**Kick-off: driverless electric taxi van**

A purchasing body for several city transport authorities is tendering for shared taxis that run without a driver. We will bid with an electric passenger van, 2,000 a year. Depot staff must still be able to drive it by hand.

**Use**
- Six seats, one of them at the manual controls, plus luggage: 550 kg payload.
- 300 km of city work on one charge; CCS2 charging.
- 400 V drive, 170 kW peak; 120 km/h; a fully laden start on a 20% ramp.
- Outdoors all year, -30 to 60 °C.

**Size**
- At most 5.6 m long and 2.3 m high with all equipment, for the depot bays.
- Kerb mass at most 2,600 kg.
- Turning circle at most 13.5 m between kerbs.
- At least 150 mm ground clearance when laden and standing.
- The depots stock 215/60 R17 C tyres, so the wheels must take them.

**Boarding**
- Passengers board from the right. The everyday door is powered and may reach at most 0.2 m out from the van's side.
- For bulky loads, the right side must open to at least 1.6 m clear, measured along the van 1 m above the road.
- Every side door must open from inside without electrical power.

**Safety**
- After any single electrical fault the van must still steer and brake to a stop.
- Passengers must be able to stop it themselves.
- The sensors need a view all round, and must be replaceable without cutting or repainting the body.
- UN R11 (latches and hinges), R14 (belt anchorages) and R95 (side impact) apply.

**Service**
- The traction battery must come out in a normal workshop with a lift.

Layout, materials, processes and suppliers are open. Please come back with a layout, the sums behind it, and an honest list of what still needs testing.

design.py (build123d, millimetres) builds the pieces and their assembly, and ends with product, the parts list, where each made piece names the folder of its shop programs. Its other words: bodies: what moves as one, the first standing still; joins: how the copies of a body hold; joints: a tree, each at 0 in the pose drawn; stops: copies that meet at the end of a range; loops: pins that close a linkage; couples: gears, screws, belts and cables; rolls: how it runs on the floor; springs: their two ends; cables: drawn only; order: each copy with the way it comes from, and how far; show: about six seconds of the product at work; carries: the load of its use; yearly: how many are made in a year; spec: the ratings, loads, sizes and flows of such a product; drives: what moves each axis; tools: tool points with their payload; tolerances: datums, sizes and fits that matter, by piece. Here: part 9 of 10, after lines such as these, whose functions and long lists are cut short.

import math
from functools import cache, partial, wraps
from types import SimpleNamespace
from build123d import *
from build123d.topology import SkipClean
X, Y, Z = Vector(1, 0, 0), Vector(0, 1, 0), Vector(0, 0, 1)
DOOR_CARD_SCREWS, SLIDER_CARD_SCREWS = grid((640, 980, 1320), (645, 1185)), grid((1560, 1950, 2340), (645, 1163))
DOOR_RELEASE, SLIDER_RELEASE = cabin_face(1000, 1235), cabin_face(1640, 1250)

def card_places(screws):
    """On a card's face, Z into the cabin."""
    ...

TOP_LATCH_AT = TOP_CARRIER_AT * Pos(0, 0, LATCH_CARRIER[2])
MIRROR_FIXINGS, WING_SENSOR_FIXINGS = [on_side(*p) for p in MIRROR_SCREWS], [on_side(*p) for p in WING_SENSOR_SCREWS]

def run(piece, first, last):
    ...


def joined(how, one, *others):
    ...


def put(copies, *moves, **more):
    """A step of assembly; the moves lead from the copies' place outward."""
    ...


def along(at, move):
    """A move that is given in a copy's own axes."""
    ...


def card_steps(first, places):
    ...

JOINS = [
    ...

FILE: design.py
    *joined("crimp", "Battery side rail-2", *run("Lid nut", 12, 22)), *joined("glue", "Right rocker-1", "Right sill seal-1"), *joined("glue", "Left rocker-1", "Left sill seal-1"),
    *joined("glue", "Rear floor-1", "Tail seal-1"), *joined("glue", "Wheel house-1", "Right wheel house seal-1"), *joined("glue", "Wheel house-2", "Left wheel house seal-1"),
    *joined("glue", "Tail post-1", "Tail seal-1"), *joined("glue", "Tail post-2", "Tail seal-1"),
    *joined("glue", "Cowl-1", "Windscreen-1"), *joined("glue", "Right cab side-1", "Right door seal-1", "Windscreen-1", "Right triangle pane-1"),
    *joined("glue", "Left cab side-1", "Left door seal-1", "Windscreen-1", "Left triangle pane-1"),
    *joined("glue", "Front roof-1", "Right door seal-1", "Left door seal-1", "Windscreen-1"),
    *joined("glue", "Middle roof-1", "Sliding door seal-1"), *joined("glue", "Rear roof-1", "Tail seal-1"),
    *joined("glue", "Middle panel-1", "Left meeting seal-1", "Middle pane-1"),
    *joined("glue", "Right quarter panel-1", "Sliding door seal-1", "Lower sliding door seal-1", "Rail slot seal-1", "Right quarter pane-1"),
    *joined("glue", "Left quarter panel-1", "Left quarter pane-1"), *joined("glue", "Right door skin-1", "Right door pane-1"),
    *joined("glue", "Left door skin-1", "Left door pane-1"),
    *joined("glue", "Sliding door skin-1", "Sliding door pane-1"), *joined("glue", "Sliding door inner-1", "Right meeting seal-1"),
    *joined("glue", "Rear door skin-1", "Rear pane-1"), *joined("glue", "Rear door skin-2", "Rear pane-2"), *joined("glue", "Rear door inner-2", "Rear meeting seal-1"),
    *joined("glue", "Battery side rail-1", "Battery lid-1"),
    *joined("glue", "Battery side rail-2", "Battery lid-1"), *joined("glue", "Battery front rail-1", "Battery lid-1"), *joined("glue", "Battery rear rail-1", "Battery lid-1"),
    *joined("glue", "Battery spine-1", "Battery lid-1"), *joined("glue", "Battery floor-1", "Cold plate-1", "Cold plate-2"), *joined("glue", "Cold plate-1", *run("Battery module", 1, 4)),
    *joined("glue", "Cold plate-2", *run("Battery module", 5, 8)), *joined("press", "Wishbone eye-1", "Wishbone bush-1"), *joined("press", "Wishbone eye-2", "Wishbone bush-2"),
    *joined("press", "Wishbone eye-3", "Wishbone bush-3"), *joined("press", "Wishbone eye-4", "Wishbone bush-4"), *joined("press", "Wishbone eye-5", "Wishbone bush-5"),
    *joined("press", "Wishbone eye-6", "Wishbone bush-6"), *joined("press", "Wishbone eye-7", "Wishbone bush-7"), *joined("press", "Wishbone eye-8", "Wishbone bush-8"),
    *joined("press", "Ball joint cup-1", "Ball joint socket-1"), *joined("press", "Ball joint cup-2", "Ball joint socket-2"), *joined("press", "Ball joint cup-3", "Ball joint socket-3"),
    *joined("press", "Ball joint cup-4", "Ball joint socket-4"), *joined("press", "Hub-1", "Outer joint bell-1"), *joined("press", "Hub-3", "Outer joint bell-2"),
    *joined("press", "Wheel-1", "Tyre-1"), *joined("press", "Wheel-2", "Tyre-2"), *joined("press", "Wheel-3", "Tyre-3"), *joined("press", "Wheel-4", "Tyre-4"),
    *joined("press", "Motor pinion-1", "Pinion bearing inner ring-1", "Pinion bearing inner ring-2"), *joined("press", "Counter wheel-1", "Countershaft-1"),
    *joined("press", "Countershaft-1", "Countershaft bearing inner ring-1", "Countershaft bearing inner ring-2"),
    *joined("press", "Differential case-1", "Differential bearing inner ring-1", "Differential bearing inner ring-2"), *joined("press", "Differential output-1", "Inner joint bell-1"),
    *joined("press", "Differential output-2", "Inner joint bell-2"), *joined("press", "Differential bearing outer ring-1", "Gear case-1"),
    *joined("press", "Differential bearing outer ring-2", "Gear case cover-1"), *joined("press", "Countershaft bearing outer ring-1", "Gear case-1"),
    *joined("press", "Countershaft bearing outer ring-2", "Gear case cover-1"), *joined("press", "Output seal-1", "Gear case-1"), *joined("press", "Output seal-2", "Gear case cover-1"),
    *joined("press", "Gear case-1", "Case dowel-1", "Case dowel-2"), *joined("press", "Gear case cover-1", "Drive mount bush-1", "Drive mount bush-2"),
    *joined("press", "Motor housing-1", "Drive mount bush-3"), *joined("press", "Sill web-1", "Lead grommet-12"), *joined("press", "Middle floor-1", "Lead grommet-11"),
    *joined("press", "Rear floor-1", "Floor grommet-1", "Floor grommet-2"), *joined("press", "Firewall-1", "Firewall grommet-1", "Firewall grommet-2", "Lead grommet-10"),
    *joined("press", "Dash deck-1", "Lead grommet-8", "Lead grommet-9"), *joined("press", "Lamp carrier-1", *run("Lead grommet", 5, 7)),
    *joined("press", "Front roof-1", "Roof grommet-1", "Roof grommet-3", "Roof grommet-4"), *joined("press", "Rear roof-1", "Roof grommet-2"),
    *joined("press", "Right door inner-1", "Lead grommet-1"), *joined("press", "Left door inner-1", "Lead grommet-2"),
    *joined("press", "Sliding door inner-1", "Lead grommet-3", "Lead grommet-4"), *joined("press", "Wiper shaft-1", "Left wiper-1"), *joined("press", "Wiper shaft-2", "Right wiper-1"),
    *joined("press", "Battery spine-1", *run("Pack grommet", 1, 4)),
    *joined("snap", "Ball joint socket-1", "Ball joint circlip-1"), *joined("snap", "Ball joint socket-2", "Ball joint circlip-2"), *joined("snap", "Ball joint socket-3", "Ball joint circlip-3"),
    *joined("snap", "Ball joint socket-4", "Ball joint circlip-4"), *joined("snap", "Wheel-1", "Centre cap-1"), *joined("snap", "Wheel-2", "Centre cap-2"),
    *joined("snap", "Wheel-3", "Centre cap-3"), *joined("snap", "Wheel-4", "Centre cap-4"), *joined("snap", "Front bumper-1", *run("Parking sensor", 1, 4), "Nose camera-1"),
    *joined("snap", "Rear bumper-1", *run("Rear parking sensor", 1, 4)),
    *joined("weld", "Rail-1", "Subframe pad-1", "Subframe pad-2", "Spring tower-1", "Spring tower-2", *run("Outrigger", 1, 3), *run("Mount tube", 1, 3), "Pivot bracket-1", "Pivot bracket-2", *run("Floor bearer", 1, 7), "Short bearer-1", "Short bearer-2", "Lamp carrier-1", "Crash beam-1", "Crash beam-2", "Front bumper holder-1"),
    *joined("weld", "Rail-2", "Subframe pad-3", "Subframe pad-4", "Spring tower-3", "Spring tower-4", *run("Outrigger", 4, 6), *run("Mount tube", 1, 3), "Pivot bracket-3", "Pivot bracket-4", *run("Floor bearer", 1, 7), "Short bearer-1", "Short bearer-2", "Lamp carrier-1", "Crash beam-1", "Crash beam-2", "Front bumper holder-2"),
    *joined("weld", "Subframe cross tube-1", "Subframe side tube-1", "Subframe side tube-2", "Subframe post-1", "Subframe post-3", "Subframe bracket-5", "Subframe bracket-6"),
    *joined("weld", "Subframe cross tube-2", "Subframe side tube-1", "Subframe side tube-2", "Subframe post-2", "Subframe post-4", "Rack bridge-1"),
    *joined("weld", "Subframe side tube-1", "Rack bridge-1", "Subframe bracket-1", "Subframe bracket-2"),
    *joined("weld", "Subframe side tube-2", "Rack bridge-1", "Subframe bracket-3", "Subframe bracket-4"), *joined("weld", "Subframe post-1", "Subframe foot-1"),
    *joined("weld", "Subframe post-2", "Subframe foot-2"), *joined("weld", "Subframe post-3", "Subframe foot-3"), *joined("weld", "Subframe post-4", "Subframe foot-4"),
    *joined("weld", "Lower wishbone-1", "Wishbone eye-1", "Wishbone eye-2", "Ball joint cup-1"), *joined("weld", "Lower wishbone-2", "Wishbone eye-5", "Wishbone eye-6", "Ball joint cup-3"),
    *joined("weld", "Upper wishbone-1", "Wishbone eye-3", "Wishbone eye-4", "Ball joint cup-2", "Damper bracket-1"),
    *joined("weld", "Upper wishbone-2", "Wishbone eye-7", "Wishbone eye-8", "Ball joint cup-4", "Damper bracket-2"), *joined("weld", "Spring tower-1", "Tower brace-1"),
    *joined("weld", "Spring tower-2", "Tower brace-1"), *joined("weld", "Spring tower-3", "Tower brace-1"), *joined("weld", "Spring tower-4", "Tower brace-1"),
    *joined("weld", "Rear beam-1", "Rear hub plate-1", "Rear hub plate-2", "Spring seat-1", "Spring seat-2", "Damper bracket-3", "Damper bracket-4"),
    *joined("weld", "Outrigger-1", "Floor bearer-1", "Sill-1"), *joined("weld", "Outrigger-2", "Pivot bracket-5", "Floor bearer-5", "Sill-1"),
    *joined("weld", "Outrigger-3", "Shackle hanger-1", "Floor bearer-6", "Rear sill-1"), *joined("weld", "Outrigger-4", "Floor bearer-1", "Sill-2"),
    *joined("weld", "Outrigger-5", "Pivot bracket-6", "Floor bearer-5", "Sill-2"), *joined("weld", "Outrigger-6", "Shackle hanger-2", "Floor bearer-6", "Rear sill-2"),
    *joined("weld", "Mount tube-1", "Pivot bracket-9"), *joined("weld", "Pivot bracket-7", "Short bearer-2"), *joined("weld", "Pivot bracket-8", "Short bearer-2"),
    *joined("weld", "Floor bearer-1", "Sill-1", "Sill-2", "Sill web-1", "Sill web-2", "Front floor-1"),
    *joined("weld", "Floor bearer-2", "Sill-1", "Sill-2", "Sill web-1", "Sill web-2", "Front floor-1"),
    *joined("weld", "Floor bearer-3", "Sill-1", "Sill-2", "Sill web-1", "Sill web-2", "Front floor-1", "Middle floor-1"),
    *joined("weld", "Floor bearer-4", "Sill-1", "Sill-2", "Sill web-1", "Sill web-2", "Middle floor-1"),
    *joined("weld", "Floor bearer-5", "Sill-1", "Sill-2", "Sill web-1", "Sill web-2", "Middle floor-1"), *joined("weld", "Floor bearer-6", "Rear sill-1", "Rear sill-2", "Rear floor-1"),
    *joined("weld", "Floor bearer-7", "Rear sill-1", "Rear sill-2", "Rear floor-1"), *joined("weld", "Short bearer-1", "Rear floor-1"), *joined("weld", "Short bearer-2", "Rear floor-1"),
    *joined("weld", "Sill-1", "Sill web-1", "Striker plate-1", "Striker plate-3", "Wheel house-1", "Sill bar-1"),
    *joined("weld", "Sill-2", "Sill web-2", "Striker plate-2", "Wheel house-2", "Sill bar-2"), *joined("weld", "Rear sill-1", "Wheel house-1"), *joined("weld", "Rear sill-2", "Wheel house-2"),
    *joined("weld", "Right rocker-1", "Sill web-1", "Step end-1", "Door jamb-1"), *joined("weld", "Left rocker-1", "Sill web-2", "Step end-2", "Door jamb-2"),
    *joined("weld", "Sill web-1", "Striker plate-1", "Striker plate-3", "Step end-1", "Front floor-1", "Middle floor-1", "Wheel house-1", "Door jamb-1"),
    *joined("weld", "Sill web-2", "Striker plate-2", "Step end-2", "Front floor-1", "Middle floor-1", "Wheel house-2", "Door jamb-2"), *joined("weld", "Striker plate-1", "Front floor-1"),
    *joined("weld", "Striker plate-2", "Front floor-1"), *joined("weld", "Striker plate-3", "Middle floor-1"), *joined("weld", "Step end-1", "Wheel house-1"),
    *joined("weld", "Step end-2", "Wheel house-2"),
    *joined("weld", "Front floor-1", "Middle floor-1", "Pillar-1", "Hinge pillar-1", "Hinge pillar-2", "Firewall-1", "Door jamb-1", "Door jamb-2", "Seat runner-1", "Seat runner-2"),
    *joined("weld", "Middle floor-1", "Rear floor-1", "Wheel house-1", "Wheel house-2", "Pillar-1", *run("Seat runner", 1, 6)),
    *joined("weld", "Rear floor-1", "Wheel house-1", "Wheel house-2", "Wheel house wall-1", "Wheel house wall-2", "Pillar-2", "Pillar-3", "Tail post-1", "Tail post-2", "Striker post-1", "Striker post-2", *run("Seat runner", 7, 8)),
    *joined("weld", "Wheel house-1", "Wheel house wall-1", "Short pillar-1"), *joined("weld", "Wheel house-2", "Wheel house wall-2", "Short pillar-2"),
    *joined("weld", "Pillar-1", "Upper pillar-1", "Lower web-1", "Upper web-1"), *joined("weld", "Pillar-2", "Upper pillar-4", "Lower web-4", "Upper web-4"),
    *joined("weld", "Pillar-3", "Upper pillar-5", "Lower web-5", "Upper web-5"), *joined("weld", "Short pillar-1", "Upper pillar-2", "Lower web-2", "Upper web-2"),
    *joined("weld", "Short pillar-2", "Upper pillar-3", "Lower web-3", "Upper web-3"), *joined("weld", "Hinge pillar-1", "Firewall-1", "Dash deck-1", "Door jamb-1"),
    *joined("weld", "Hinge pillar-2", "Firewall-1", "Dash deck-1", "Door jamb-2"), *joined("weld", "Upper pillar-1", "Upper web-1", "Left roof rail-1"),
    *joined("weld", "Upper pillar-2", "Upper web-2", "Right roof rail-1"), *joined("weld", "Upper pillar-3", "Upper web-3", "Left roof rail-1"),
    *joined("weld", "Upper pillar-4", "Upper web-4", "Right roof rail-1", "Roof header-2"), *joined("weld", "Upper pillar-5", "Upper web-5", "Left roof rail-1", "Roof header-2"),
    *joined("weld", "Screen pillar-1", "Right roof rail-1", "Dash deck-1"), *joined("weld", "Screen pillar-2", "Left roof rail-1", "Dash deck-1"),
    *joined("weld", "Door pillar-1", "Right roof rail-1", "Dash deck-1"), *joined("weld", "Door pillar-2", "Left roof rail-1", "Dash deck-1"), *joined("weld", "Lower web-1", "Middle panel-1"),
    *joined("weld", "Lower web-2", "Right quarter panel-1"), *joined("weld", "Lower web-3", "Left quarter panel-1"), *joined("weld", "Lower web-4", "Right quarter panel-1"),
    *joined("weld", "Lower web-5", "Left quarter panel-1"), *joined("weld", "Upper web-1", "Left roof rail-1", "Middle panel-1"),
    *joined("weld", "Upper web-2", "Right roof rail-1", "Right quarter panel-1"), *joined("weld", "Upper web-3", "Left roof rail-1", "Left quarter panel-1"),
    *joined("weld", "Upper web-4", "Right roof rail-1", "Right quarter panel-1"), *joined("weld", "Upper web-5", "Left roof rail-1", "Left quarter panel-1"),
    *joined("weld", "Tail post-1", "Right roof rail-1", "Corner panel-1"), *joined("weld", "Tail post-2", "Left roof rail-1", "Corner panel-2"),
    *joined("weld", "Right roof rail-1", "Roof header-1", "Roof header-2", *run("Roof bow", 1, 6)), *joined("weld", "Left roof rail-1", "Roof header-1", "Roof header-2", *run("Roof bow", 1, 6)),
    *joined("weld", "Roof header-2", "Roof bow-6"), *joined("weld", "Roof bow-1", "Front roof-1"), *joined("weld", "Roof bow-2", "Front roof-1", "Middle roof-1"),
    *joined("weld", "Roof bow-3", "Middle roof-1"), *joined("weld", "Roof bow-4", "Middle roof-1", "Rear roof-1"), *joined("weld", "Roof bow-5", "Rear roof-1"),
    *joined("weld", "Roof bow-6", "Rear roof-1"), *joined("weld", "Firewall-1", "Dash deck-1", "Equipment tray-1", "Upper rail-1", "Upper rail-2"), *joined("weld", "Dash deck-1", "Cowl-1"),
    *joined("weld", "Lamp carrier-1", "Equipment tray-1", "Upper rail-1", "Upper rail-2"), *joined("weld", "Crash beam-1", "Front bumper holder-1", "Front bumper holder-2"),
    *joined("weld", "Crash beam-2", "Rear bumper holder-1", "Rear bumper holder-2"), *joined("weld", "Cowl-1", "Right cab side-1", "Left cab side-1"),
    *joined("weld", "Right cab side-1", "Front roof-1"), *joined("weld", "Left cab side-1", "Front roof-1"), *joined("weld", "Front roof-1", "Middle roof-1"),
    *joined("weld", "Middle roof-1", "Rear roof-1", "Middle panel-1"), *joined("weld", "Rear roof-1", "Right quarter panel-1", "Left quarter panel-1", "Corner panel-1", "Corner panel-2"),
    *joined("weld", "Middle panel-1", "Left quarter panel-1"), *joined("weld", "Right quarter panel-1", "Corner panel-1"), *joined("weld", "Left quarter panel-1", "Corner panel-2"),
    *joined("weld", "Corner panel-1", "Rear hinge fork-1", "Rear hinge fork-2"), *joined("weld", "Corner panel-2", "Rear hinge fork-3", "Rear hinge fork-4"),
    *joined("weld", "Right wing-1", "Wing shelf-1"), *joined("weld", "Left wing-1", "Wing shelf-2"), *joined("weld", "Bonnet-1", "Bonnet rib-1", "Bonnet rib-2"),
    *joined("weld", "Bonnet rib-1", "Bonnet striker-1"), *joined("weld", "Bonnet rib-2", "Bonnet striker-2"), *joined("weld", "Right door skin-1", "Right door inner-1"),
    *joined("weld", "Right door inner-1", "Door hinge tongue-1", "Door hinge tongue-2"), *joined("weld", "Left door skin-1", "Left door inner-1"),
    *joined("weld", "Left door inner-1", "Door hinge tongue-3", "Door hinge tongue-4"), *joined("weld", "Sliding door skin-1", "Sliding door inner-1"),
    *joined("weld", "Sliding door inner-1", "Door carriage bracket-1", "Door cinch motor-1", "Top roller arm-1"),
    *joined("weld", "Rear door skin-1", "Rear door inner-1", "Rear hinge tongue-1", "Rear hinge tongue-2"),
    *joined("weld", "Rear door skin-2", "Rear door inner-2", "Rear hinge tongue-3", "Rear hinge tongue-4"),
    *joined("weld", "Front bumper-1", "Intake grille-1", "Right bumper corner-1", "Right corner vent-1", "Right bumper lip-1", "Left bumper corner-1", "Left corner vent-1", "Left bumper lip-1", "Bumper strip-1"),
    *joined("weld", "Intake grille-1", "Right bumper lip-1", "Left bumper lip-1"), *joined("weld", "Rear bumper-1", "Right rear bumper corner-1", "Left rear bumper corner-1"),
    *joined("weld", "Right bumper corner-1", "Right corner vent-1", "Right bumper lip-1", "Bumper strip-1"), *joined("weld", "Right corner vent-1", "Right bumper lip-1"),
    *joined("weld", "Right bumper lip-1", "Left bumper lip-1"), *joined("weld", "Left bumper corner-1", "Left corner vent-1", "Left bumper lip-1", "Bumper strip-1"),
    *joined("weld", "Left corner vent-1", "Left bumper lip-1"), *joined("weld", "Battery side rail-1", "Battery front rail-1", "Battery rear rail-1", "Battery floor-1", "Battery hanger-1"),
    *joined("weld", "Battery side rail-2", "Battery front rail-1", "Battery rear rail-1", "Battery floor-1", "Battery hanger-2"),
    *joined("weld", "Battery front rail-1", "Battery spine-1", "Battery floor-1"), *joined("weld", "Battery rear rail-1", "Battery spine-1", "Battery floor-1"),
    *joined("weld", "Battery spine-1", "Battery floor-1"),
    *joined("press", "Wheel-1", "Tyre valve-1"), *joined("press", "Wheel-2", "Tyre valve-2"), *joined("press", "Wheel-3", "Tyre valve-3"), *joined("press", "Wheel-4", "Tyre valve-4"),
    *joined("weld", "Subframe side tube-1", *run("Bracket gusset", 1, 4)), *joined("weld", "Subframe side tube-2", *run("Bracket gusset", 5, 8)),
    *(j for bracket, k in ((1, 1), (2, 3), (4, 5), (3, 7)) for j in joined("weld", f"Subframe bracket-{bracket}", *run("Bracket gusset", k, k + 1))),
    *(j for k in (1, 2) for j in ([f"Shackle hanger-{k}", f"Shackle eye-{k}", "weld"], [f"Shackle eye-{k}", f"Shackle bush-{k}", "press"])),
    *joined("press", "Pinion bearing outer ring-1", "Gear case-1"), *joined("press", "Pinion bearing outer ring-2", "Gear case cover-1"),
    *(j for bearer, first, last in (("Floor bearer-2", 1, 2), ("Floor bearer-3", 1, 2), ("Floor bearer-4", 3, 6), ("Floor bearer-5", 3, 6), ("Short bearer-1", 7, 8), ("Short bearer-2", 7, 8)) for j in joined("weld", bearer, *run("Seat runner", first, last))),
    *joined("weld", "Sill web-1", "Striker arm-1", "Striker arm-3"), *joined("weld", "Sill web-2", "Striker arm-2"), *joined("weld", "Right roof rail-1", "Striker hanger-1"),
    *joined("weld", "Floor bearer-7", "Striker post-1", "Striker post-2"), *joined("weld", "Crash beam-2", "Striker post-1", "Striker post-2"),
    *joined("weld", "Right door inner-1", "Front door post-1", "Front door beam-1", "Latch carrier-1"), *joined("weld", "Front door post-1", "Front door beam-1"), *joined("weld", "Left door inner-1", "Front door beam-2"),
    *joined("weld", "Sliding door inner-1", "Sliding door post-1", "Sliding door beam-1"), *joined("weld", "Sliding door post-1", "Sliding door beam-1"),
    *(j for k in (1, 2) for j in (*joined("weld", f"Deck rail-{k}", f"Deck post-{k}", "Firewall-1", "Dash deck-1", "Demist duct-1"), [f"Upper rail-{k}", f"Deck post-{k}", "weld"])),
    *joined("weld", "Dash deck-1", "Demist duct-1"), *joined("weld", "Cross beam-1", "Hinge pillar-1", "Hinge pillar-2", "Column plate-1"), *joined("weld", "Firewall-1", "Column plate-1"),
    *joined("weld", "Wheel house-1", "Arch rib-1", "Arch rib-3"), *joined("weld", "Wheel house-2", "Arch rib-2", "Arch rib-4"), *joined("weld", "Panel foot-1", "Sill web-2", "Middle panel-1"),
    *(j for k in (1, 2) for shelf, pillar in (("Lower", f"Pillar-{k + 1}"), ("Upper", f"Upper pillar-{k + 3}")) for j in joined("weld", f"{shelf} hinge shelf-{k}", f"Tail post-{k}", f"Corner panel-{k}", pillar)),
    *joined("glue", "Rear roof-1", "Third stop lamp-1"),
    *joined("crimp", "Battery front rail-1", *run("Lid nut", 23, 29)), *joined("crimp", "Battery rear rail-1", *run("Lid nut", 30, 36)), *joined("crimp", "Dash deck-1", *run("Rivet nut", 15, 20)),
    *([f"{word} headlamp {part}-1", f"{word} headlamp reflector-1", how] for word in ("Right", "Left") for part, how in (("lens", "glue"), ("housing", "press"))),
    *joined("glue", "Sensor plinth-1", "Hood pane-1", "Right pod pane-1", "Left pod pane-1"), *joined("glue", "Lidar hood-1", "Rear pod pane-1"),
    *(j for k, wall in enumerate(("Rail-1", "Rail-2", "Wheel house wall-1", "Wheel house wall-2")) for j in joined("crimp", wall, *run("Rivet nut", 21 + 3 * k, 23 + 3 * k))),
    *(j for k in (1, 2) for j in ([f"Front bumper holder-{k}", f"Front bumper stay-{k}", "weld"], [f"Wheel house-{k}", f"Rear bumper stay-{k}", "weld"])), *joined("weld", "Upper rail-1", "Inlet bracket-1"),
    *(j for floor in ("Front floor-1", "Middle floor-1") for j in joined("glue", floor, "Floor mat-1", "Harness duct-1", "Harness duct-2")),
    *joined("weld", "Intake grille-1", "Plate holder-1"), *joined("glue", "Windscreen-1", "Screen camera-1"), *joined("glue", "Sliding door skin-1", "Sliding pane surround-1"),
    *(j for word in ("Right", "Left") for j in ([f"{word} door skin-1", f"{word} pane surround-1", "glue"], [f"{word} rear bumper corner-1", f"{word} rear bumper strip-1", "weld"])),
    *joined("press", "Right knuckle-1", "Ball joint stud-1", "Ball joint stud-2", "Tie rod stud-1"), *joined("press", "Left knuckle-1", "Ball joint stud-3", "Ball joint stud-4", "Tie rod stud-2"),
]

ORDER = [
    put(["Mount tube-1"]), put(["Rail-1", "Rail-2"], [0, 0, 130]), put(["Mount tube-2", "Mount tube-3"], [0, 0, 90]), put([*run("Outrigger", 1, 6)], [0, 0, 130]),
    put(["Sill-1", "Sill-2"], [0, 0, 130]), put(["Rear sill-1", "Rear sill-2"], [0, 0, 130]), put(["Crash beam-1", "Crash beam-2"], [0, 0, 130]), put([*run("Floor bearer", 1, 7)], [0, 0, 50]),
    put(["Short bearer-1", "Short bearer-2"], [0, 0, 50]), put(["Subframe pad-1", "Subframe pad-2"], [0, 480, 0]), put(["Subframe pad-3", "Subframe pad-4"], [0, -480, 0]),
    put([*run("Pivot bracket", 1, 4)], [0, 0, 120]), put(["Pivot bracket-5"], [0, 270, 0]), put(["Pivot bracket-6"], [0, -270, 0]),
    put(["Shackle hanger-1", "Shackle hanger-2"], [0, 0, -60]), put(["Shackle eye-1", "Shackle eye-2"], [0, 0, -60]), put(["Pivot bracket-7"], [0, 360, 0]), put(["Pivot bracket-8"], [0, -360, 0]), put(["Pivot bracket-9"], [0, 0, 130]),
    put([*run("Spring tower", 1, 4)], [0, 0, 490]), put(["Tower brace-1"], [0, 0, 70]), put([*run("Striker plate", 1, 3)], [0, 0, 490]), put(["Sill bar-1"], [0, 60, 0]),
    put(["Sill bar-2"], [0, -60, 0]), put(["Front bumper holder-1", "Front bumper holder-2"], [0, 0, 670]), put(["Front bumper stay-1", "Front bumper stay-2"], [60, 0, 0]), put(["Rear bumper holder-1", "Rear bumper holder-2"], [0, 0, 640]),
    put(["Sill web-1", "Sill web-2"], [0, 0, 730]), put(["Right rocker-1"], [0, 20, 0]), put(["Left rocker-1"], [0, -20, 0]), put(["Front floor-1"], [0, 0, 450]),
    put(["Middle floor-1"], [0, 0, 450]), put(["Rear floor-1"], [0, 0, 450]), put(["Wheel house-1", "Wheel house-2"], [0, 0, 610]), put(["Rear bumper stay-1", "Rear bumper stay-2"], [60, 0, 0]), put([*run("Arch rib", 1, 4)], [200, 0, -200]), put(["Panel foot-1"], [0, -150, 0]),
    put(["Wheel house wall-1", "Wheel house wall-2"], [0, 0, 450]), put([*run("Seat runner", 1, 8)], [0, 0, 450]), put(["Striker post-1", "Striker post-2"], [0, 0, 450]), put(["Striker arm-1", "Striker arm-3"], [0, 120, 0]), put(["Striker arm-2"], [0, -120, 0]),
    put(["Step end-1", "Step end-2"], [0, 0, 730]), put(["Hinge pillar-1", "Hinge pillar-2"], [0, 0, 740]), put([*run("Pillar", 1, 3)], [0, 0, 740]),
    put(["Short pillar-1", "Short pillar-2"], [0, 0, 490]), put(["Firewall-1"], [0, 0, 780]), put(["Equipment tray-1"], [-1250, 0, 0]), put(["Lamp carrier-1"], [0, 0, 780]),
    put(["Upper rail-1", "Upper rail-2"], [0, 0, 490]), put(["Inlet bracket-1"], [0, 200, 0]), put(["Deck post-1", "Deck post-2"], [0, 0, 430]), put(["Deck rail-1", "Deck rail-2"], [0, 0, 80]), put(["Demist duct-1"], [0, 0, 60]), put(["Column plate-1"], [60, 0, 0]), put(["Cross beam-1"], [80, 0, 0]), put(["Door jamb-1", "Door jamb-2"], [0, 0, 1010]), put(["Dash deck-1"], [0, 0, 20]), put([*run("Upper pillar", 1, 5)], [0, 0, 590]),
    put(["Screen pillar-1", "Screen pillar-2"], [0, 0, 590]), put(["Door pillar-1"], [0, 340, 0]), put(["Door pillar-2"], [0, -340, 0]), put(["Right roof rail-1"], [0, 0, 20]),
    put(["Left roof rail-1"], [0, 0, 50]), put(["Roof header-1", "Roof header-2"], [0, 0, 50]), put(["Striker hanger-1"], [0, 0, -60]), put([*run("Roof bow", 1, 6)], [0, 0, 40]), put([*run("Lower web", 1, 5)], [0, 0, 1120]),
    put(["Upper web-1"], [0, -320, 0]), put(["Upper web-2"], [0, 320, 0]), put(["Upper web-3"], [0, -320, 0]), put(["Upper web-4"], [0, 320, 0]), put(["Upper web-5"], [0, -320, 0]),
    put(["Tail post-1", "Tail post-2"], [420, 0, 0]), put(["Lower hinge shelf-1", "Upper hinge shelf-1"], [60, 60, 0]), put(["Lower hinge shelf-2", "Upper hinge shelf-2"], [60, -60, 0]), put(["Cowl-1"], [0, 0, 740]), put(["Right cab side-1"], [0, 0, 590]), put(["Left cab side-1"], [0, 0, 590]),
    put(["Front roof-1"], [0, 0, 90]), put(["Middle roof-1"], [0, 0, 40]), put(["Rear roof-1"], [0, 0, 40]), put(["Middle panel-1"], [0, -230, 0]), put(["Right quarter panel-1"], [0, 230, 0]),
    put(["Left quarter panel-1"], [0, -240, 0]), put(["Corner panel-1"], [0, 350, 0]), put(["Corner panel-2"], [0, -350, 0]), put(["Firewall grommet-1"], [80, 0, 0], [0, -340, 0]),
    put(["Firewall grommet-2"], [80, 0, 0], [0, 340, 0]), put(["Floor grommet-1", "Floor grommet-2"], [0, 0, -340]), put([*run("Roof grommet", 1, 4)], [0, 0, 20]),
    put(["Lead grommet-5"], [10, 0, 0], [0, -370, 0]), put(["Lead grommet-6"], [10, 0, 0], [0, 370, 0]), put(["Lead grommet-11"], [0, 0, 10], [0, 290, 0]),
    put(["Lead grommet-7", "Lead grommet-10"], [4540, 0, 0]), put(["Lead grommet-8", "Lead grommet-9"], [0, 0, -1050]), put(["Lead grommet-12"], [0, 170, 0]),
    put(["Rivet nut-9", "Rivet nut-10"], [0, 0, -20], [0, 350, 0]), put(["Rivet nut-11", "Rivet nut-12"], [0, 0, 20], [0, 970, 0]),
    put(["Rivet nut-13", "Rivet nut-14"], [0, 0, 20], [0, -970, 0]), put(["Rivet nut-1", "Rivet nut-2"], [0, 0, 1440]), put([*run("Rivet nut", 15, 20)], [0, 0, 30]), put([*run("Rivet nut", 3, 8)], [0, 0, -590]),
    *(put(run("Rivet nut", first, first + 2), [0, 30 * s, 0]) for first, s in ((21, 1), (24, -1), (27, 1), (30, -1))),
    put(["Right rear liner-1", "Left rear liner-1"], [0, 0, -125], [12, 0, -10], [0, 0, -570]), put(run("Liner screw, thread lock", 7, 9), [0, 30, 0]), put(run("Liner screw, thread lock", 10, 12), [0, -30, 0]),
    put(["Jamb seal-1"], [0, 180, 0]), put(["Jamb seal-2"], [0, -180, 0]), put(["Right door seal-1"], in_place="threaded"), put(["Left door seal-1"], in_place="threaded"),
    put(["Left meeting seal-1"], in_place="threaded"), put(["Sliding door seal-1"], in_place="threaded"), put(["Lower sliding door seal-1"], in_place="threaded"),
    put(["Rail slot seal-1"], in_place="threaded"), put(["Tail seal-1"], in_place="threaded"), put(["Right wheel house seal-1"], in_place="threaded"),
    put(["Left wheel house seal-1"], in_place="threaded"), put(["Striker, thread lock-1", "Striker, thread lock-3", "Striker, thread lock-6"], [0, 190, 0]), put(["Striker, thread lock-2"], [0, -190, 0]), put(["Striker, thread lock-4", "Striker, thread lock-5"], [180, 0, 0]),
    put(["Middle door rail-1", "Middle door carriage-1"], [-1200, 0, 0], [0, 0, 790]),
    put(["Middle rail bolt, thread lock-1", "Middle rail bolt, thread lock-2"], [0, -250, 0], [1270, 0, 0]), put(["Steering column-1", "Steering wheel-1"], [3660, 0, 0]),
    put([*run("Column bolt, thread lock", 1, 4)], [-40, 0, 0]),
    put(["Pedals-1"], [80, 0, 0], [0, -770, 0]), put(["Pedal screw, thread lock-1", "Pedal screw, thread lock-2"], [-40, 0, 0], [0, 1400, 0]), put(["Pedal screw, thread lock-3"], [-40, 0, 0], [0, 280, 0], [-1200, 0, 0]), put(["Pedal screw, thread lock-4"], [-40, 0, 0], [0, 200, 0], [-1200, 0, 0]),
    put(["Wiper motor-1", "Wiper shaft-1"], [83.27, 14.63, -98.76], [510, 0, 0], [0, 0, -700]), put(["Wiper motor-2", "Wiper shaft-2"], [109.28, -13.19, -116.12], [280, 0, 0], [0, 1080, 0]),
    put(["Wiper seal-1"], [-538.02, -94.54, 638.12]), put(["Wiper seal-2"], [-450.76, 54.4, 479.01]), put(["Wiper nut-1"], [-525.21, -92.29, 622.92]),
    put(["Wiper nut-2"], [-443.93, 53.57, 471.76]), put(["Brake unit-2"], [0, 1210, 0]), put(["Cabin air unit-1"], [0, 0, -50], [0, 960, 0]), put(["Washer bottle-1"], [-60, 0, 0], [0, 0, 1000]), put(["Brake unit-1"], [0, -490, 0]),
    put(["Firewall screw, thread lock-1"], [20, 0, 0], [0, 0, 940]), put([*run("Firewall screw, thread lock", 9, 12)], [20, 0, 0], [0, 0, 40], [0, 290, 0], [3650, 0, 0]), put([*run("Firewall screw, thread lock", 2, 8)], [3670, 0, 0]), put(["Thermal module-1"], [0, 800, 0]), put([*run("Thermal module screw, thread lock", 1, 4)], [0, 0, 30]), put(["Horn-1"], [-60, 0, 0]), put(["Horn screw, thread lock-1", "Horn screw, thread lock-2"], [30, 0, 0]), put(["Coolant pump-1"], [-400, 0, 0], [0, 0, 40], [-570, 0, 0]),
    put(["Low-voltage battery-1"], [0, -400, 0], [0, 0, 40], [-1230, 0, 0]), put(["Low-voltage battery-2"], [0, 0, 30], [-1230, 0, 0]), put(["Compressor-1"], [0, 0, 30], [-920, 0, 0]),
    put(["Charger-1"], [0, 0, 30], [-760, 0, 0]), put([*run("Tray screw, thread lock", 1, 8)], [0, 0, -480]), put(["Foot clamp-2"], [0, -60, 0], [0, 0, 150], [-1130, 0, 0]),
    put(["Foot clamp-3"], [0, 30, 0], [0, 0, 150], [-1130, 0, 0]), put(["Foot clamp-1"], [0, 0, 12], [0, 790, 0]), put(["Foot clamp-4"], [0, -790, 0]), put(["Foot clamp bolt, thread lock-1"], [0, 0, 30], [0, 780, 0]),
    put(["Foot clamp bolt, thread lock-2", "Foot clamp bolt, thread lock-3"], [0, 0, 160], [-1110, 0, 0]), put(["Foot clamp bolt, thread lock-4"], [0, 0, 30], [0, -780, 0]), put(["Radar-1"], [0, 0, 1520]),
    put(["Radar-2"], [100, 0, 0]), put(["Radar bolt, thread lock-1"], [20, 0, 0], [0, -970, 0]), put(["Radar bolt, thread lock-2"], [20, 0, 0], [0, 970, 0]), put(["Radar bolt, thread lock-3"], [-20, 0, 0], [0, -970, 0]),
    put(["Radar bolt, thread lock-4"], [-20, 0, 0], [0, 970, 0]), put(["Radiator-1"], [0, 0, 1650]), put(["Radiator bolt, thread lock-1", "Radiator bolt, thread lock-2"], [0, 0, 1430]),
    *(put([f"Bonnet hinge-{k}", f"Bonnet hinge neck-{k}"], [-60, 0, 0]) for k in (1, 2)), put(["Bonnet latch-1", "Bonnet latch-2"], [-60, 0, 0]),
    *(put(run("Bonnet bolt, thread lock", first, first + 3), [20, 0, 0], [0, 150 * s, 0], [0, 0, -1100]) for first, s in ((1, 1), (5, -1))), put(["Nose band-1"], [-500, 0, 0]),
    put(["Right headlamp housing-1", "Right headlamp reflector-1", "Right headlamp lens-1"], [0, 470, 0]),
    put(["Left headlamp housing-1", "Left headlamp reflector-1", "Left headlamp lens-1"], [0, -470, 0]), put([*run("Lamp screw", 1, 4)], [20, 0, 0], [0, 0, -910]),
    put(["Lamp screw-5"], [200, 0, 0], [0, -710, 0]), put(["Lamp screw-6"], [200, 0, 0], [0, 710, 0]), put(["Tail lamp-1", "Tail lamp-2"], [0, 0, 990]), put(["Third stop lamp-1"], [30, 0, 40]),
    put(["Tail lamp screw-1"], [-281.36, -281.36, -40.92], [410, 0, 0]), put(["Tail lamp screw-2"], [-278.19, -278.19, -72.23], [440, 0, 0]),
    put(["Tail lamp screw-3"], [-1878.07, 1878.07, -273.14]), put(["Tail lamp screw-4"], [-1849.99, 1849.99, -480.3]),
    {"group": "dashboard", "steps": [
        put(["Dashboard-1"]), put(["Display-1"], [0, 0, 170]), put(["Display screw-1", "Display screw-2"], [-150, 0, 0]), put(["Stop button-1"], [90, 0, 0]),
        put(["Stop button nut-1"], [-140, 0, 0])]},
    put(["@dashboard"], [68, 0, 0], [0, 1730, 0]), put(run("Trim screw", 1, 4), [30, 0, 0], [0, 0, -60], [700, 0, 0], [0, 1750, 0]), put(run("Trim screw", 5, 8), [30, 0, 0], [0, 0, 110], [700, 0, 0], [0, 1750, 0]),
    {"group": "supply box", "steps": [
        put(["Board box-1"]), put(["Supply board-1"], [0, 0, 50]), put([*run("Board screw, thread lock", 1, 6)], [0, 0, 60]), put(["Board box lid-1"], [0, 0, 20]), put([*run("Box screw, thread lock", 1, 4)], [0, 0, 30])]},
    put(["@supply box"], [0, 0, 30], [350, 0, 0]), put(["Computer-1"], [0, 0, 130], [390, 0, 0]), put([*run("Floor screw, thread lock", 1, 6)], [0, 0, -340]), put(["Floor mat-1"], [0, 0, 40]), put(["Harness duct-1", "Harness duct-2"], [0, 0, 60]), put(["Rider console-1", "Rider console-2"], [0, 0, -60]), put(run("Trim screw", 9, 12), [0, 0, -60]), put(["Bench-1"], [0, 0, 20], [-1160, 0, 0], [0, 1670, 0]),
    put(["Seat-1", "Seat-2"], [0, 0, 20], [0, 1650, 0]), put([f"Driver seat {part}-1" for part in ("rails", "cushion", "back")], [0, 0, 20], [0, 1650, 0]), put(["Seat bolt, thread lock-1"], [0, 0, 20], [0, -420, 0]), put([*run("Seat bolt, thread lock", 2, 12)], [0, 0, 20], [0, 1600, 0]),
    put(["Seat bolt, thread lock-13"], [0, 0, 30], [0, -120, 0]), put(["Seat bolt, thread lock-14"], [0, 0, 30], [0, -120, 0]), put(["Seat bolt, thread lock-15"], [0, 0, 30], [0, 120, 0]),
    put(["Seat bolt, thread lock-16"], [0, 0, 30], [0, 120, 0]), put(["Lidar carrier-1"], [0, 0, 20]),
    put(["Lidar-1", "Rear lidar-1"], [0, 0, 110]), put(["Corner lidar-1", "Corner lidar-2"], [0, 0, 110]),
    put(["Front lidar screw-1", "Front lidar screw-2"], [0, 0, -130], [-1610, 0, 0]), put(["Lidar screw, thread lock-1", "Lidar screw, thread lock-2"], [0, 0, -100], [-4460, 0, 0]),
    put(["Lidar screw, thread lock-3", "Lidar screw, thread lock-4"], [0, 0, -100], [0, 390, 0]), put(["Lidar screw, thread lock-5", "Lidar screw, thread lock-6"], [0, 0, -100], [0, -390, 0]), put(["Sensor plinth-1", "Lidar hood-1"], [0, 0, 200]),
    put(run("Cover screw", 1, 6), [0, 0, -150], [-1900, 0, 0]), put(run("Cover screw", 7, 10), [0, 0, -150], [700, 0, 0]), put(["Hood pane-1"], [-40, 0, 0]), put(["Rear pod pane-1"], [40, 0, 0]), put(["Right pod pane-1"], [0, 40, 0]), put(["Left pod pane-1"], [0, -40, 0]), put(["Antenna fin-1", "Antenna fin-2"], [0, 0, 140]),
    put(["Antenna nut-1", "Antenna nut-2"], [0, 0, -80], [0, 1010, 0]),
    {"group": "battery", "steps": [
        put(["Battery floor-1"]), put(["Battery side rail-1", "Battery side rail-2"], [0, 0, 190]), put(["Battery front rail-1"], [0, 0, 190]), put(["Battery rear rail-1"], [0, 0, 190]),
        put(["Battery spine-1"], [0, 0, 190]), put(["Battery hanger-1", "Battery hanger-2"], [0, 0, 70]), put([*run("Lid nut", 1, 36)], [0, 0, 30]), put([*run("Pack grommet", 1, 4)], [0, -70, 0]),
        put([f"{fitting}-{k}" for fitting in ("Power connector", "Signal connector", "Coolant union") for k in (1, 2)], [-80, 0, 0]), put(["Service plug-1", "Pack vent-1"], [80, 0, 0]), put([*run("Port nut", 1, 6)], [30, 0, 0]), put(["Port nut-7", "Port nut-8"], [-30, 0, 0]),
        put(["Cold plate-1", "Cold plate-2"], [0, 0, 200]), put([*run("Battery module", 1, 8)], [0, 0, 190]), put(["Contactor box-1"], [0, 0, 200]),
        put(["Battery controller-1"], [0, 0, 200]), put([*run("Pack screw, thread lock", 1, 4)], [0, 0, -40]), put(["Battery lid-1"], [0, 0, 20]), put([*run("Lid screw, thread lock", 1, 36)], [0, 0, 30])]},
    put(["@battery"], [0, 0, -160]), put([*run("Battery bolt, thread lock", 1, 10)], [0, 0, -220]),
    {"group": "front module", "steps": [
        put(["Subframe side tube-1"]), put(["Subframe cross tube-1", "Subframe cross tube-2"], [0, 0, 70]), put(["Subframe side tube-2"], [0, 0, 70]),
        put([*run("Subframe post", 1, 4)], [0, 0, 140]), put([*run("Subframe foot", 1, 4)], [0, 0, 20]), put(["Rack bridge-1"], [0, 0, 150]), put([*run("Subframe bracket", 1, 6)], [0, 0, 210]), put([f"Bracket gusset-{k}" for k in (1, 3, 5, 7)], [0, 0, 200]), put([f"Bracket gusset-{k}" for k in (2, 4, 6, 8)], [0, 0, -40]),
        put(["Steering rack housing-1", "Steering rack bar-1", "Tie rod-1", "Tie rod-2", "Tie rod stud-1", "Tie rod stud-2"], [0, 0, 140]), put([*run("Rack bolt, thread lock", 1, 4)], [0, 0, -100]),
        {"group": "drive unit", "steps": [
            put(["Gear case-1"]), put(["Case dowel-1", "Case dowel-2"], [0, 110, 0]), put(["Motor housing-1", "Motor stator-1", "Motor rotor-1"], [0, 90, 0]),
            put([*run("Motor bolt, thread lock", 1, 6)], [0, -120, 0]),
            {"group": "pinion", "steps": [
                put(["Motor pinion-1"]), put(["Pinion bearing inner ring-1", "Pinion bearing outer ring-1"], [0, 30, 0]), put(["Pinion bearing inner ring-2", "Pinion bearing outer ring-2"], [0, -30, 0])]},
            put(["@pinion"], [0, -120, 0]),
            {"group": "countershaft", "steps": [
                put(["Countershaft-1"]), put(["Counter key-1"], [40, 0, 0]), put(["Counter wheel-1"], [0, 70, 0]),
                put(["Countershaft bearing inner ring-1", "Countershaft bearing outer ring-1"], [0, 30, 0]), put(["Countershaft bearing inner ring-2", "Countershaft bearing outer ring-2"], [0, -30, 0])]},
            put(["@countershaft"], [0, -50, 0], [25, 0, 0], [0, -100, 0]),  # its wheel passes beside the pinion's left bearing, then goes into mesh
            {"group": "differential", "steps": [
                put(["Differential case-1", "Differential output-1", "Differential output-2"]), put(["Ring gear-1"], [0, -160, 0]), put([*run("Ring gear bolt, thread lock", 1, 12)], [0, -170, 0]),
                put(["Differential bearing inner ring-1", "Differential bearing outer ring-1"], [0, 110, 0]), put(["Differential bearing inner ring-2", "Differential bearing outer ring-2"], [0, -110, 0])]},
            put(["@differential"], [0, -240, 0]), put(["Gear case cover-1"], [0, -170, 0]), put([*run("Case bolt, thread lock", 1, 9)], [0, -190, 0]), put(["Output seal-1"], [0, 290, 0]),
            put(["Output seal-2"], [0, -90, 0]), put(["Oil plug-1", "Oil plug-2"], [0, -100, 0]), put(["Breather-1"], [0, -100, 0]), put(["Drive mount bush-1", "Drive mount bush-2"], [0, -170, 0]),
            put(["Drive mount bush-3"], [0, 130, 0]), put(["Inverter-1"], [0, 0, 20]), put([*run("Inverter bolt, thread lock", 1, 4)], [0, 0, 110])]},
        put(["@drive unit"], [0, 0, 210]), put(["Mount bolt-1", "Mount bolt-2"], [0, -80, 0], [0, 0, 370]), put(["Mount nut-1", "Mount nut-2"], [0, 20, 0], [0, 0, 370]),
        {"group": "right lower arm", "steps": [
            put(["Lower wishbone-1"]), put(["Wishbone eye-1", "Wishbone eye-2"], [0, 0, 60]), put(["Ball joint cup-1"], [0, 0, 50]), put(["Wishbone bush-1"], [-60, 0, 0]),
            put(["Wishbone bush-2"], [60, 0, 0]), put(["Ball joint socket-1", "Ball joint stud-1"], [0, 0, 60]), put(["Ball joint circlip-1"], [0, 0, -20])]},
        put(["@right lower arm"], [0, 200, 0]),
        {"group": "left lower arm", "steps": [
            put(["Lower wishbone-2"]), put(["Wishbone eye-5", "Wishbone eye-6"], [0, 0, 60]), put(["Ball joint cup-3"], [0, 0, 50]), put(["Wishbone bush-5"], [-60, 0, 0]),
            put(["Wishbone bush-6"], [60, 0, 0]), put(["Ball joint socket-3", "Ball joint stud-3"], [0, 0, 60]), put(["Ball joint circlip-3"], [0, 0, -20])]},
        put(["@left lower arm"], [0, -200, 0]), put(["Lower arm bolt-1"], [-80, 0, 0], [0, 420, 0]), put(["Lower arm bolt-2"], [80, 0, 0], [0, 420, 0]),
        put(["Lower arm bolt-3"], [-80, 0, 0], [0, -420, 0]), put(["Lower arm bolt-4"], [80, 0, 0], [0, -420, 0]), put(["Lower arm nut-1"], [20, 0, 0], [0, 0, 450]),
        put(["Lower arm nut-2"], [-20, 0, 0], [0, 0, 450]), put(["Lower arm nut-3"], [20, 0, 0], [0, 0, 450]), put(["Lower arm nut-4"], [-20, 0, 0], [0, 0, 450]),
        put(["Right knuckle-1"], [0, 0, 410]), put(["Left knuckle-1"], [0, 0, 410]), put(["Ball joint nut-1", "Ball joint nut-4"], [0, 0, 20], [-440, 0, 0]),
        put(["Ball joint nut-3", "Ball joint nut-6"], [0, 0, 310]),
        put(["Inner joint bell-1", "Joint cage-1", "Joint cage-2", "Half-shaft-1", "Half-shaft sleeve-1", "Outer joint bell-1"], [0, 710, 0]),
        put(["Inner joint bell-2", "Joint cage-3", "Joint cage-4", "Half-shaft-2", "Half-shaft sleeve-2", "Outer joint bell-2"], [0, -710, 0]), put(["Hub housing-1", "Hub-1"], [0, 130, 0]),
        put(["Hub housing-3", "Hub-3"], [0, -130, 0]), put(["Hub bolt, thread lock-1", "Hub bolt, thread lock-2"], [0, -45, 0], [0, 0, 270]), put(["Hub bolt, thread lock-3", "Hub bolt, thread lock-4"], [0, -45, 0], [0, 0, -130]),
        put(["Hub bolt, thread lock-9", "Hub bolt, thread lock-10"], [0, 45, 0], [0, 0, -130]), put(["Hub bolt, thread lock-11", "Hub bolt, thread lock-12"], [0, 45, 0], [0, 0, 270]), put(["Axle washer-1"], [0, 50, 0]),
        put(["Axle washer-2"], [0, -50, 0]), put(["Axle nut-1"], [0, 40, 0]), put(["Axle nut-2"], [0, -40, 0])]},
    put(["@front module"], [0, 0, -450]), put([*run("Subframe bolt, thread lock", 1, 8)], [0, 0, -230]), put(["Mount bolt-3"], [0, -200, 0], [0, 0, 80], [0, -830, 0]),
    put(["Mount nut-3"], [0, 200, 0], [0, 0, 80], [0, 790, 0]),
    {"group": "right upper arm", "steps": [
        put(["Upper wishbone-1"]), put(["Wishbone eye-3", "Wishbone eye-4"], [0, 0, 60]), put(["Ball joint cup-2"], [0, 0, 50]), put(["Damper bracket-1"], [0, 0, 20]),
        put(["Wishbone bush-3"], [-60, 0, 0]), put(["Wishbone bush-4"], [60, 0, 0]), put(["Ball joint socket-2", "Ball joint stud-2"], [0, 0, -60]), put(["Ball joint circlip-2"], [0, 0, 80])]},
    put(["@right upper arm"], [0, 0, 60], [0, 540, 0]),

    {"group": "left upper arm", "steps": [
        put(["Upper wishbone-2"]), put(["Wishbone eye-7", "Wishbone eye-8"], [0, 0, 60]), put(["Ball joint cup-4"], [0, 0, 50]), put(["Damper bracket-2"], [0, 0, 20]),
        put(["Wishbone bush-7"], [-60, 0, 0]), put(["Wishbone bush-8"], [60, 0, 0]), put(["Ball joint socket-4", "Ball joint stud-4"], [0, 0, -60]), put(["Ball joint circlip-4"], [0, 0, 80])]},
    put(["@left upper arm"], [0, 0, 60], [0, -540, 0]), put(["Upper arm bolt-1"], [-80, 0, 0], [0, 530, 0]), put(["Upper arm bolt-2"], [80, 0, 0], [0, 530, 0]),
    put(["Upper arm bolt-3"], [-80, 0, 0], [0, -530, 0]), put(["Upper arm bolt-4"], [80, 0, 0], [0, -530, 0]), put(["Upper arm nut-1"], [20, 0, 0], [0, 0, -330]),
    put(["Upper arm nut-2"], [-20, 0, 0], [0, 0, -330]), put(["Upper arm nut-3"], [20, 0, 0], [0, 0, -330]), put(["Upper arm nut-4"], [-20, 0, 0], [0, 0, -330]),
    put(["Ball joint nut-2", "Ball joint nut-5"], [0, 0, -30], [-80, 0, 0], [0, 0, -230]),
    put(["Front damper body-1", "Front damper rod-1", "Coil spring-1"], [0, 52, 0], [-260, 0, 0], [0, 0, -170], [0, 420, 0]),
    put(["Front damper body-2", "Front damper rod-2", "Coil spring-2"], [0, -52, 0], [-260, 0, 0], [0, 0, -170], [0, -420, 0]), put(["Strut bolt-1"], [-80, 0, 0], [0, 390, 0]),
    put(["Strut bolt-2"], [-80, 0, 0], [0, -390, 0]), put(["Strut nut-1"], [20, 0, 0], [0, 390, 0]), put(["Strut nut-2"], [20, 0, 0], [0, -390, 0]),
    put(["Tower bolt-1"], [-80, 0, 0], [0, 420, 0]), put(["Tower bolt-2"], [-80, 0, 0], [0, -420, 0]), put(["Tower nut-1"], [20, 0, 0], [0, 420, 0]),
    put(["Tower nut-2"], [20, 0, 0], [0, -420, 0]),
    {"group": "rear axle", "steps": [
        put(["Rear beam-1"]), put(["Rear hub plate-1", "Rear hub plate-2"], [0, 0, 230]), put(["Spring seat-1", "Spring seat-2"], [0, 0, 150]),
        put(["Damper bracket-3", "Damper bracket-4"], [0, 0, 220]), put(["Leaf spring-1", "Leaf spring-2"], [0, 0, 180]), put(["Spring clamp-1", "Spring clamp-2"], [0, 0, 110]),
        put([*run("Clamp bolt, thread lock", 1, 8)], [0, 0, 150]), put(["Hub housing-2", "Hub-2"], [0, 30, 0]), put(["Hub housing-4", "Hub-4"], [0, -30, 0]),
        put(["Hub bolt, thread lock-5", "Hub bolt, thread lock-6"], [0, -45, 0], [0, 0, 60]), put(["Hub bolt, thread lock-7", "Hub bolt, thread lock-8"], [0, -45, 0], [0, 0, -120]), put([*run("Hub bolt, thread lock", 13, 16)], [0, 45, 0], [0, 0, 150])]},
    put(["@rear axle"], [0, 0, -250]), put(["Leaf bolt-1"], [0, 80, 0], [0, 0, -200]), put(["Leaf bolt-2"], [0, -80, 0], [0, 0, -200]), put(["Leaf nut-1"], [0, -20, 0], [0, 0, -200]),
    put(["Leaf nut-2"], [0, 20, 0], [0, 0, -200]), put(["Shackle bush-1"], [0, -70, 0]), put(["Shackle bush-2"], [0, 70, 0]), put(["Shackle plate-1"], [0, 370, 0]), put(["Shackle plate-2", "Shackle plate-3"], [0, 0, -200]), put(["Shackle plate-4"], [0, -370, 0]),
    put(["Shackle bolt-1", "Shackle bolt-2"], [0, 450, 0]), put(["Shackle bolt-3", "Shackle bolt-4"], [0, -450, 0]), put(["Shackle nut-1", "Shackle nut-2"], [0, -20, 0], [0, 0, -200]),
    put(["Shackle nut-3", "Shackle nut-4"], [0, 20, 0], [0, 0, -200]), put(["Rear damper body-1", "Rear damper rod-1"], [0, 0, -320]),
    put(["Rear damper body-2", "Rear damper rod-2"], [0, 0, -320]), put(["Damper bolt-1"], [0, 140, 0], [-150, 0, 0], [0, 400, 0]), put(["Damper bolt-2"], [0, -140, 0], [-150, 0, 0], [0, -400, 0]), put(["Damper nut-1"], [0, -20, 0], [0, 0, -320]),
    put(["Damper nut-2"], [0, 20, 0], [0, 0, -320]), put(["Beam bolt-1"], [0, 540, 0]), put(["Beam bolt-2"], [0, -540, 0]), put(["Beam nut-1"], [0, -20, 0], [0, 0, -90]),
    put(["Beam nut-2"], [0, 20, 0], [0, 0, -90]), put(["Brake disc-1", "Brake disc-2"], [0, 160, 0]), put(["Brake disc-3", "Brake disc-4"], [0, -160, 0]),
    put(["Rear caliper-1", "Rear caliper-2"], [-20, 0, 0], [0, 0, -250]), put(["Front caliper-1", "Front caliper-2"], [-750, 0, 0]), put([*run("Caliper bolt, thread lock", 1, 4)], [0, -45, 0], [0, 0, -230]),
    put(["Caliper bolt, thread lock-5"], [0, 45, 0], [0, 0, -120]), put(["Caliper bolt, thread lock-6"], [0, 60, 0], [0, 0, -230]), put(["Caliper bolt, thread lock-7"], [0, 45, 0], [0, 0, -120]),
    put(["Caliper bolt, thread lock-8"], [0, 60, 0], [0, 0, -230]),
    put(["Charge port-1", "Charge flap-1"], [0, 200, 0]), put(run("Inlet screw, thread lock", 1, 4), [0, -30, 0]),
    {"group": "right wing", "steps": [
        put(["Right wing-1"]), put(["Wing shelf-1"], [0, -450, 0]), put(["Right side sensor-1"], [0, 100, 0]),
        put(["Side sensor screw-1"], [7.84, -267.25, -37.64]), put(["Side sensor screw-2"], [11.87, -252.56, -60.62])]},
    put(["@right wing"], [0, 280, 0]),
    {"group": "left wing", "steps": [
        put(["Left wing-1"]), put(["Wing shelf-2"], [0, 450, 0]), put(["Left side sensor-1"], [0, -100, 0]), put(["Side sensor screw-3"], [7.84, 267.25, -37.64]),
        put(["Side sensor screw-4"], [11.87, 252.56, -60.62])]},
    put(["@left wing"], [0, -280, 0]), put([*run("Wing bolt, thread lock", 1, 6)], [0, 0, -650]),
    {"group": "bonnet", "steps": [
        put(["Bonnet-1"]), put(["Bonnet rib-1", "Bonnet rib-2"], [0, 0, -270]), put(["Bonnet striker-1"], [0, -50, 0]), put(["Bonnet striker-2"], [0, 50, 0])]},
    put(["@bonnet"], [-500, 0, 0]), put(run("Bonnet bolt, thread lock", 9, 10), [0, 60, 0], [0, 0, -280], [0, 600, 0]), put(run("Bonnet bolt, thread lock", 11, 12), [0, -60, 0], [0, 0, -280], [0, -600, 0]),
    put(["Right front liner-1"], [0, 0, -34], [0, 620, 0]), put(["Left front liner-1"], [0, 0, -34], [0, -620, 0]), put(run("Liner screw, thread lock", 1, 3), [0, 30, 0]), put(run("Liner screw, thread lock", 4, 6), [0, -30, 0]),
    {"group": "front bumper", "steps": [
        put(["Front bumper-1"]), put(["Right bumper corner-1"], [0, 0, 580]), put(["Left bumper corner-1"], [0, 0, 580]), put(["Intake grille-1"], [500, 0, 0]),
        put(["Right corner vent-1"], [380, 0, 0]), put(["Left corner vent-1"], [380, 0, 0]), put(["Right bumper lip-1"], [0, 970, 0]), put(["Left bumper lip-1"], [0, -970, 0]),
        put(["Bumper strip-1"], [-420, 0, 0]), put(["Plate holder-1"], [-60, 0, 0]), put(["Parking sensor-1"], [-184.51, -45.02, 5.58]), put(["Parking sensor-2"], [-109.05, -13.87, 3.84]),
        put(["Parking sensor-3"], [-109.05, 13.87, 3.84]), put(["Parking sensor-4"], [-184.51, 45.02, 5.58]), put(["Nose camera-1"], [-99.95, 0, 3.22])]},
    put(["@front bumper"], [-450, 0, 0]),
    {"group": "rear bumper", "steps": [
        put(["Rear bumper-1"]), put(["Right rear bumper corner-1"], [0, 0, 290]), put(["Left rear bumper corner-1"], [0, 0, 290]), put(["Right rear bumper strip-1"], [0, 60, 0]), put(["Left rear bumper strip-1"], [0, -60, 0]), put([*run("Rear parking sensor", 1, 4)], [39.88, 0, -3.12])]},
    put(["@rear bumper"], [680, 0, 0]), put(["Bumper screw-1"], [60, 0, 0], [0, -140, 0], [0, 0, -470]), put(["Bumper screw-2", "Bumper screw-3"], [20, 0, 0], [0, 0, -800]),
    put(["Bumper screw-4"], [60, 0, 0], [0, 140, 0], [0, 0, -470]), put([*run("Bumper screw", 5, 8)], [-20, 0, 0], [0, 0, -360]),
    *(put(run("Bumper screw", first, first + 1), [0, -90 * s, 0], [0, 0, -300]) for first, s in ((9, 1), (11, -1), (13, 1), (15, -1))),
    {"group": "sliding door", "steps": [
        put(["Sliding door inner-1"]), put(["Sliding door post-1"], [0, 200, 0]), put(["Sliding door beam-1"], [0, 120, 0]), put(["Sliding door skin-1"], [0, 230, 0]), put(["Door drive rail-1", "Door carriage-1", "Door carriage bracket-1"], [1310, 0, 0]),
        put(["Door cinch motor-1", "Door swing arm-1"], [360, 0, 0]), put(["Top roller arm-1"], [1290, 0, 0]), put(["Door latch-3"], [0, 7, 0], [-170, 0, 170], [0, -350, 0]),
        put(["Latch screw, thread lock-5", "Latch screw, thread lock-6"], [0, -319.45, 18.76]), put(["Inside release-3"], [0, -260, 0]), put(["Release screw-5", "Release screw-6"], [0, -265.95, -46.57]),
        put(["Lead grommet-3"], [0, -309.56, 16.45]), put(["Lead grommet-4"], [0, -297.59, -37.96]), put(["Right meeting seal-1"], [0, -360, 0]), put(["Door handle-3"], [0, 60, 0]),
        put(["Handle screw, thread lock-5", "Handle screw, thread lock-6"], [0, -326.84, -45.56]), put(["Sliding door card-1"], [0, -310, 0]), *card_steps(13, card_places(SLIDER_CARD_SCREWS)), put(["Sliding door pane-1"], [0, 0, 710]), put(["Sliding pane surround-1"], [0, 60, 0])]},
    put(["@sliding door"], [0, 390, 0]), put([*run("Drive rail bolt, thread lock", 1, 3)], [0, 0, -130]), put(["Swing arm bolt-1"], [0, 0, 60], [0, -120, 0], [-1800, 0, 0], [0, 280, 0]),
    put(["Swing arm nut-1"], [0, 0, -200], [-1800, 0, 0], [0, 0, 1110]), put(["Top door rail-1"], [59.77, 5.23, 0], [0, -150, 0], [2540, 0, 0]),
    put(["Top rail screw, thread lock-1"], [0, 0, -130], [-2520, 0, 0]), put(["Top rail screw, thread lock-2"], [0, 0, -80], [0, -1720, 0]),
    {"group": "right door", "steps": [
        put(["Right door inner-1"]), put(["Front door post-1"], [0, 200, 0]), put(["Front door beam-1"], [0, 120, 0]), put(["Latch carrier-1"], [0, -60, 0]), put(["Right door skin-1"], [0, 270, 0]), put(["Door hinge fork-1", "Door hinge tongue-1"], [-170, 0, 0]),
        put(["Door hinge fork-2", "Door hinge tongue-2"], [0, -240, 0]), put(["Door latch-1"], [0, 7, 0], [0, 0, 170], [0, -260, 0]), put(["Door latch-6"], along(TOP_LATCH_AT, X * -110)), put(["Latch screw, thread lock-11", "Latch screw, thread lock-12"], along(TOP_LATCH_AT, Z * -30)), put(["Latch screw, thread lock-1", "Latch screw, thread lock-2"], [0, -229.6, 13.59]),
        put(["Inside release-1"], [0, -170, 0]), put(["Release screw-1", "Release screw-2"], along(DOOR_RELEASE, Z * 180)), put(["Lead grommet-1"], [0.92, -219.72, -11.1]),
        put(["Door handle-1"], [0, 60, 0]), put(["Handle screw, thread lock-1", "Handle screw, thread lock-2"], [2.47, -237.38, -35.25]), put(["Right door pane-1"], [0, 0, 620]), put(["Right pane surround-1"], [0, 60, 0]), put(["Right mirror foot-1", "Right mirror-1"], [0, 200, 0]),
        *(put([f"Mirror screw-{k}"], along(at, Z * -200)) for k, at in enumerate(MIRROR_FIXINGS, 1)), put(["Right door card-1"], [0, -220, 0]), *card_steps(1, card_places(DOOR_CARD_SCREWS))]},
    put(["@right door"], [0, 30, 0], [-40, 0, 0], [0, 270, 0]),
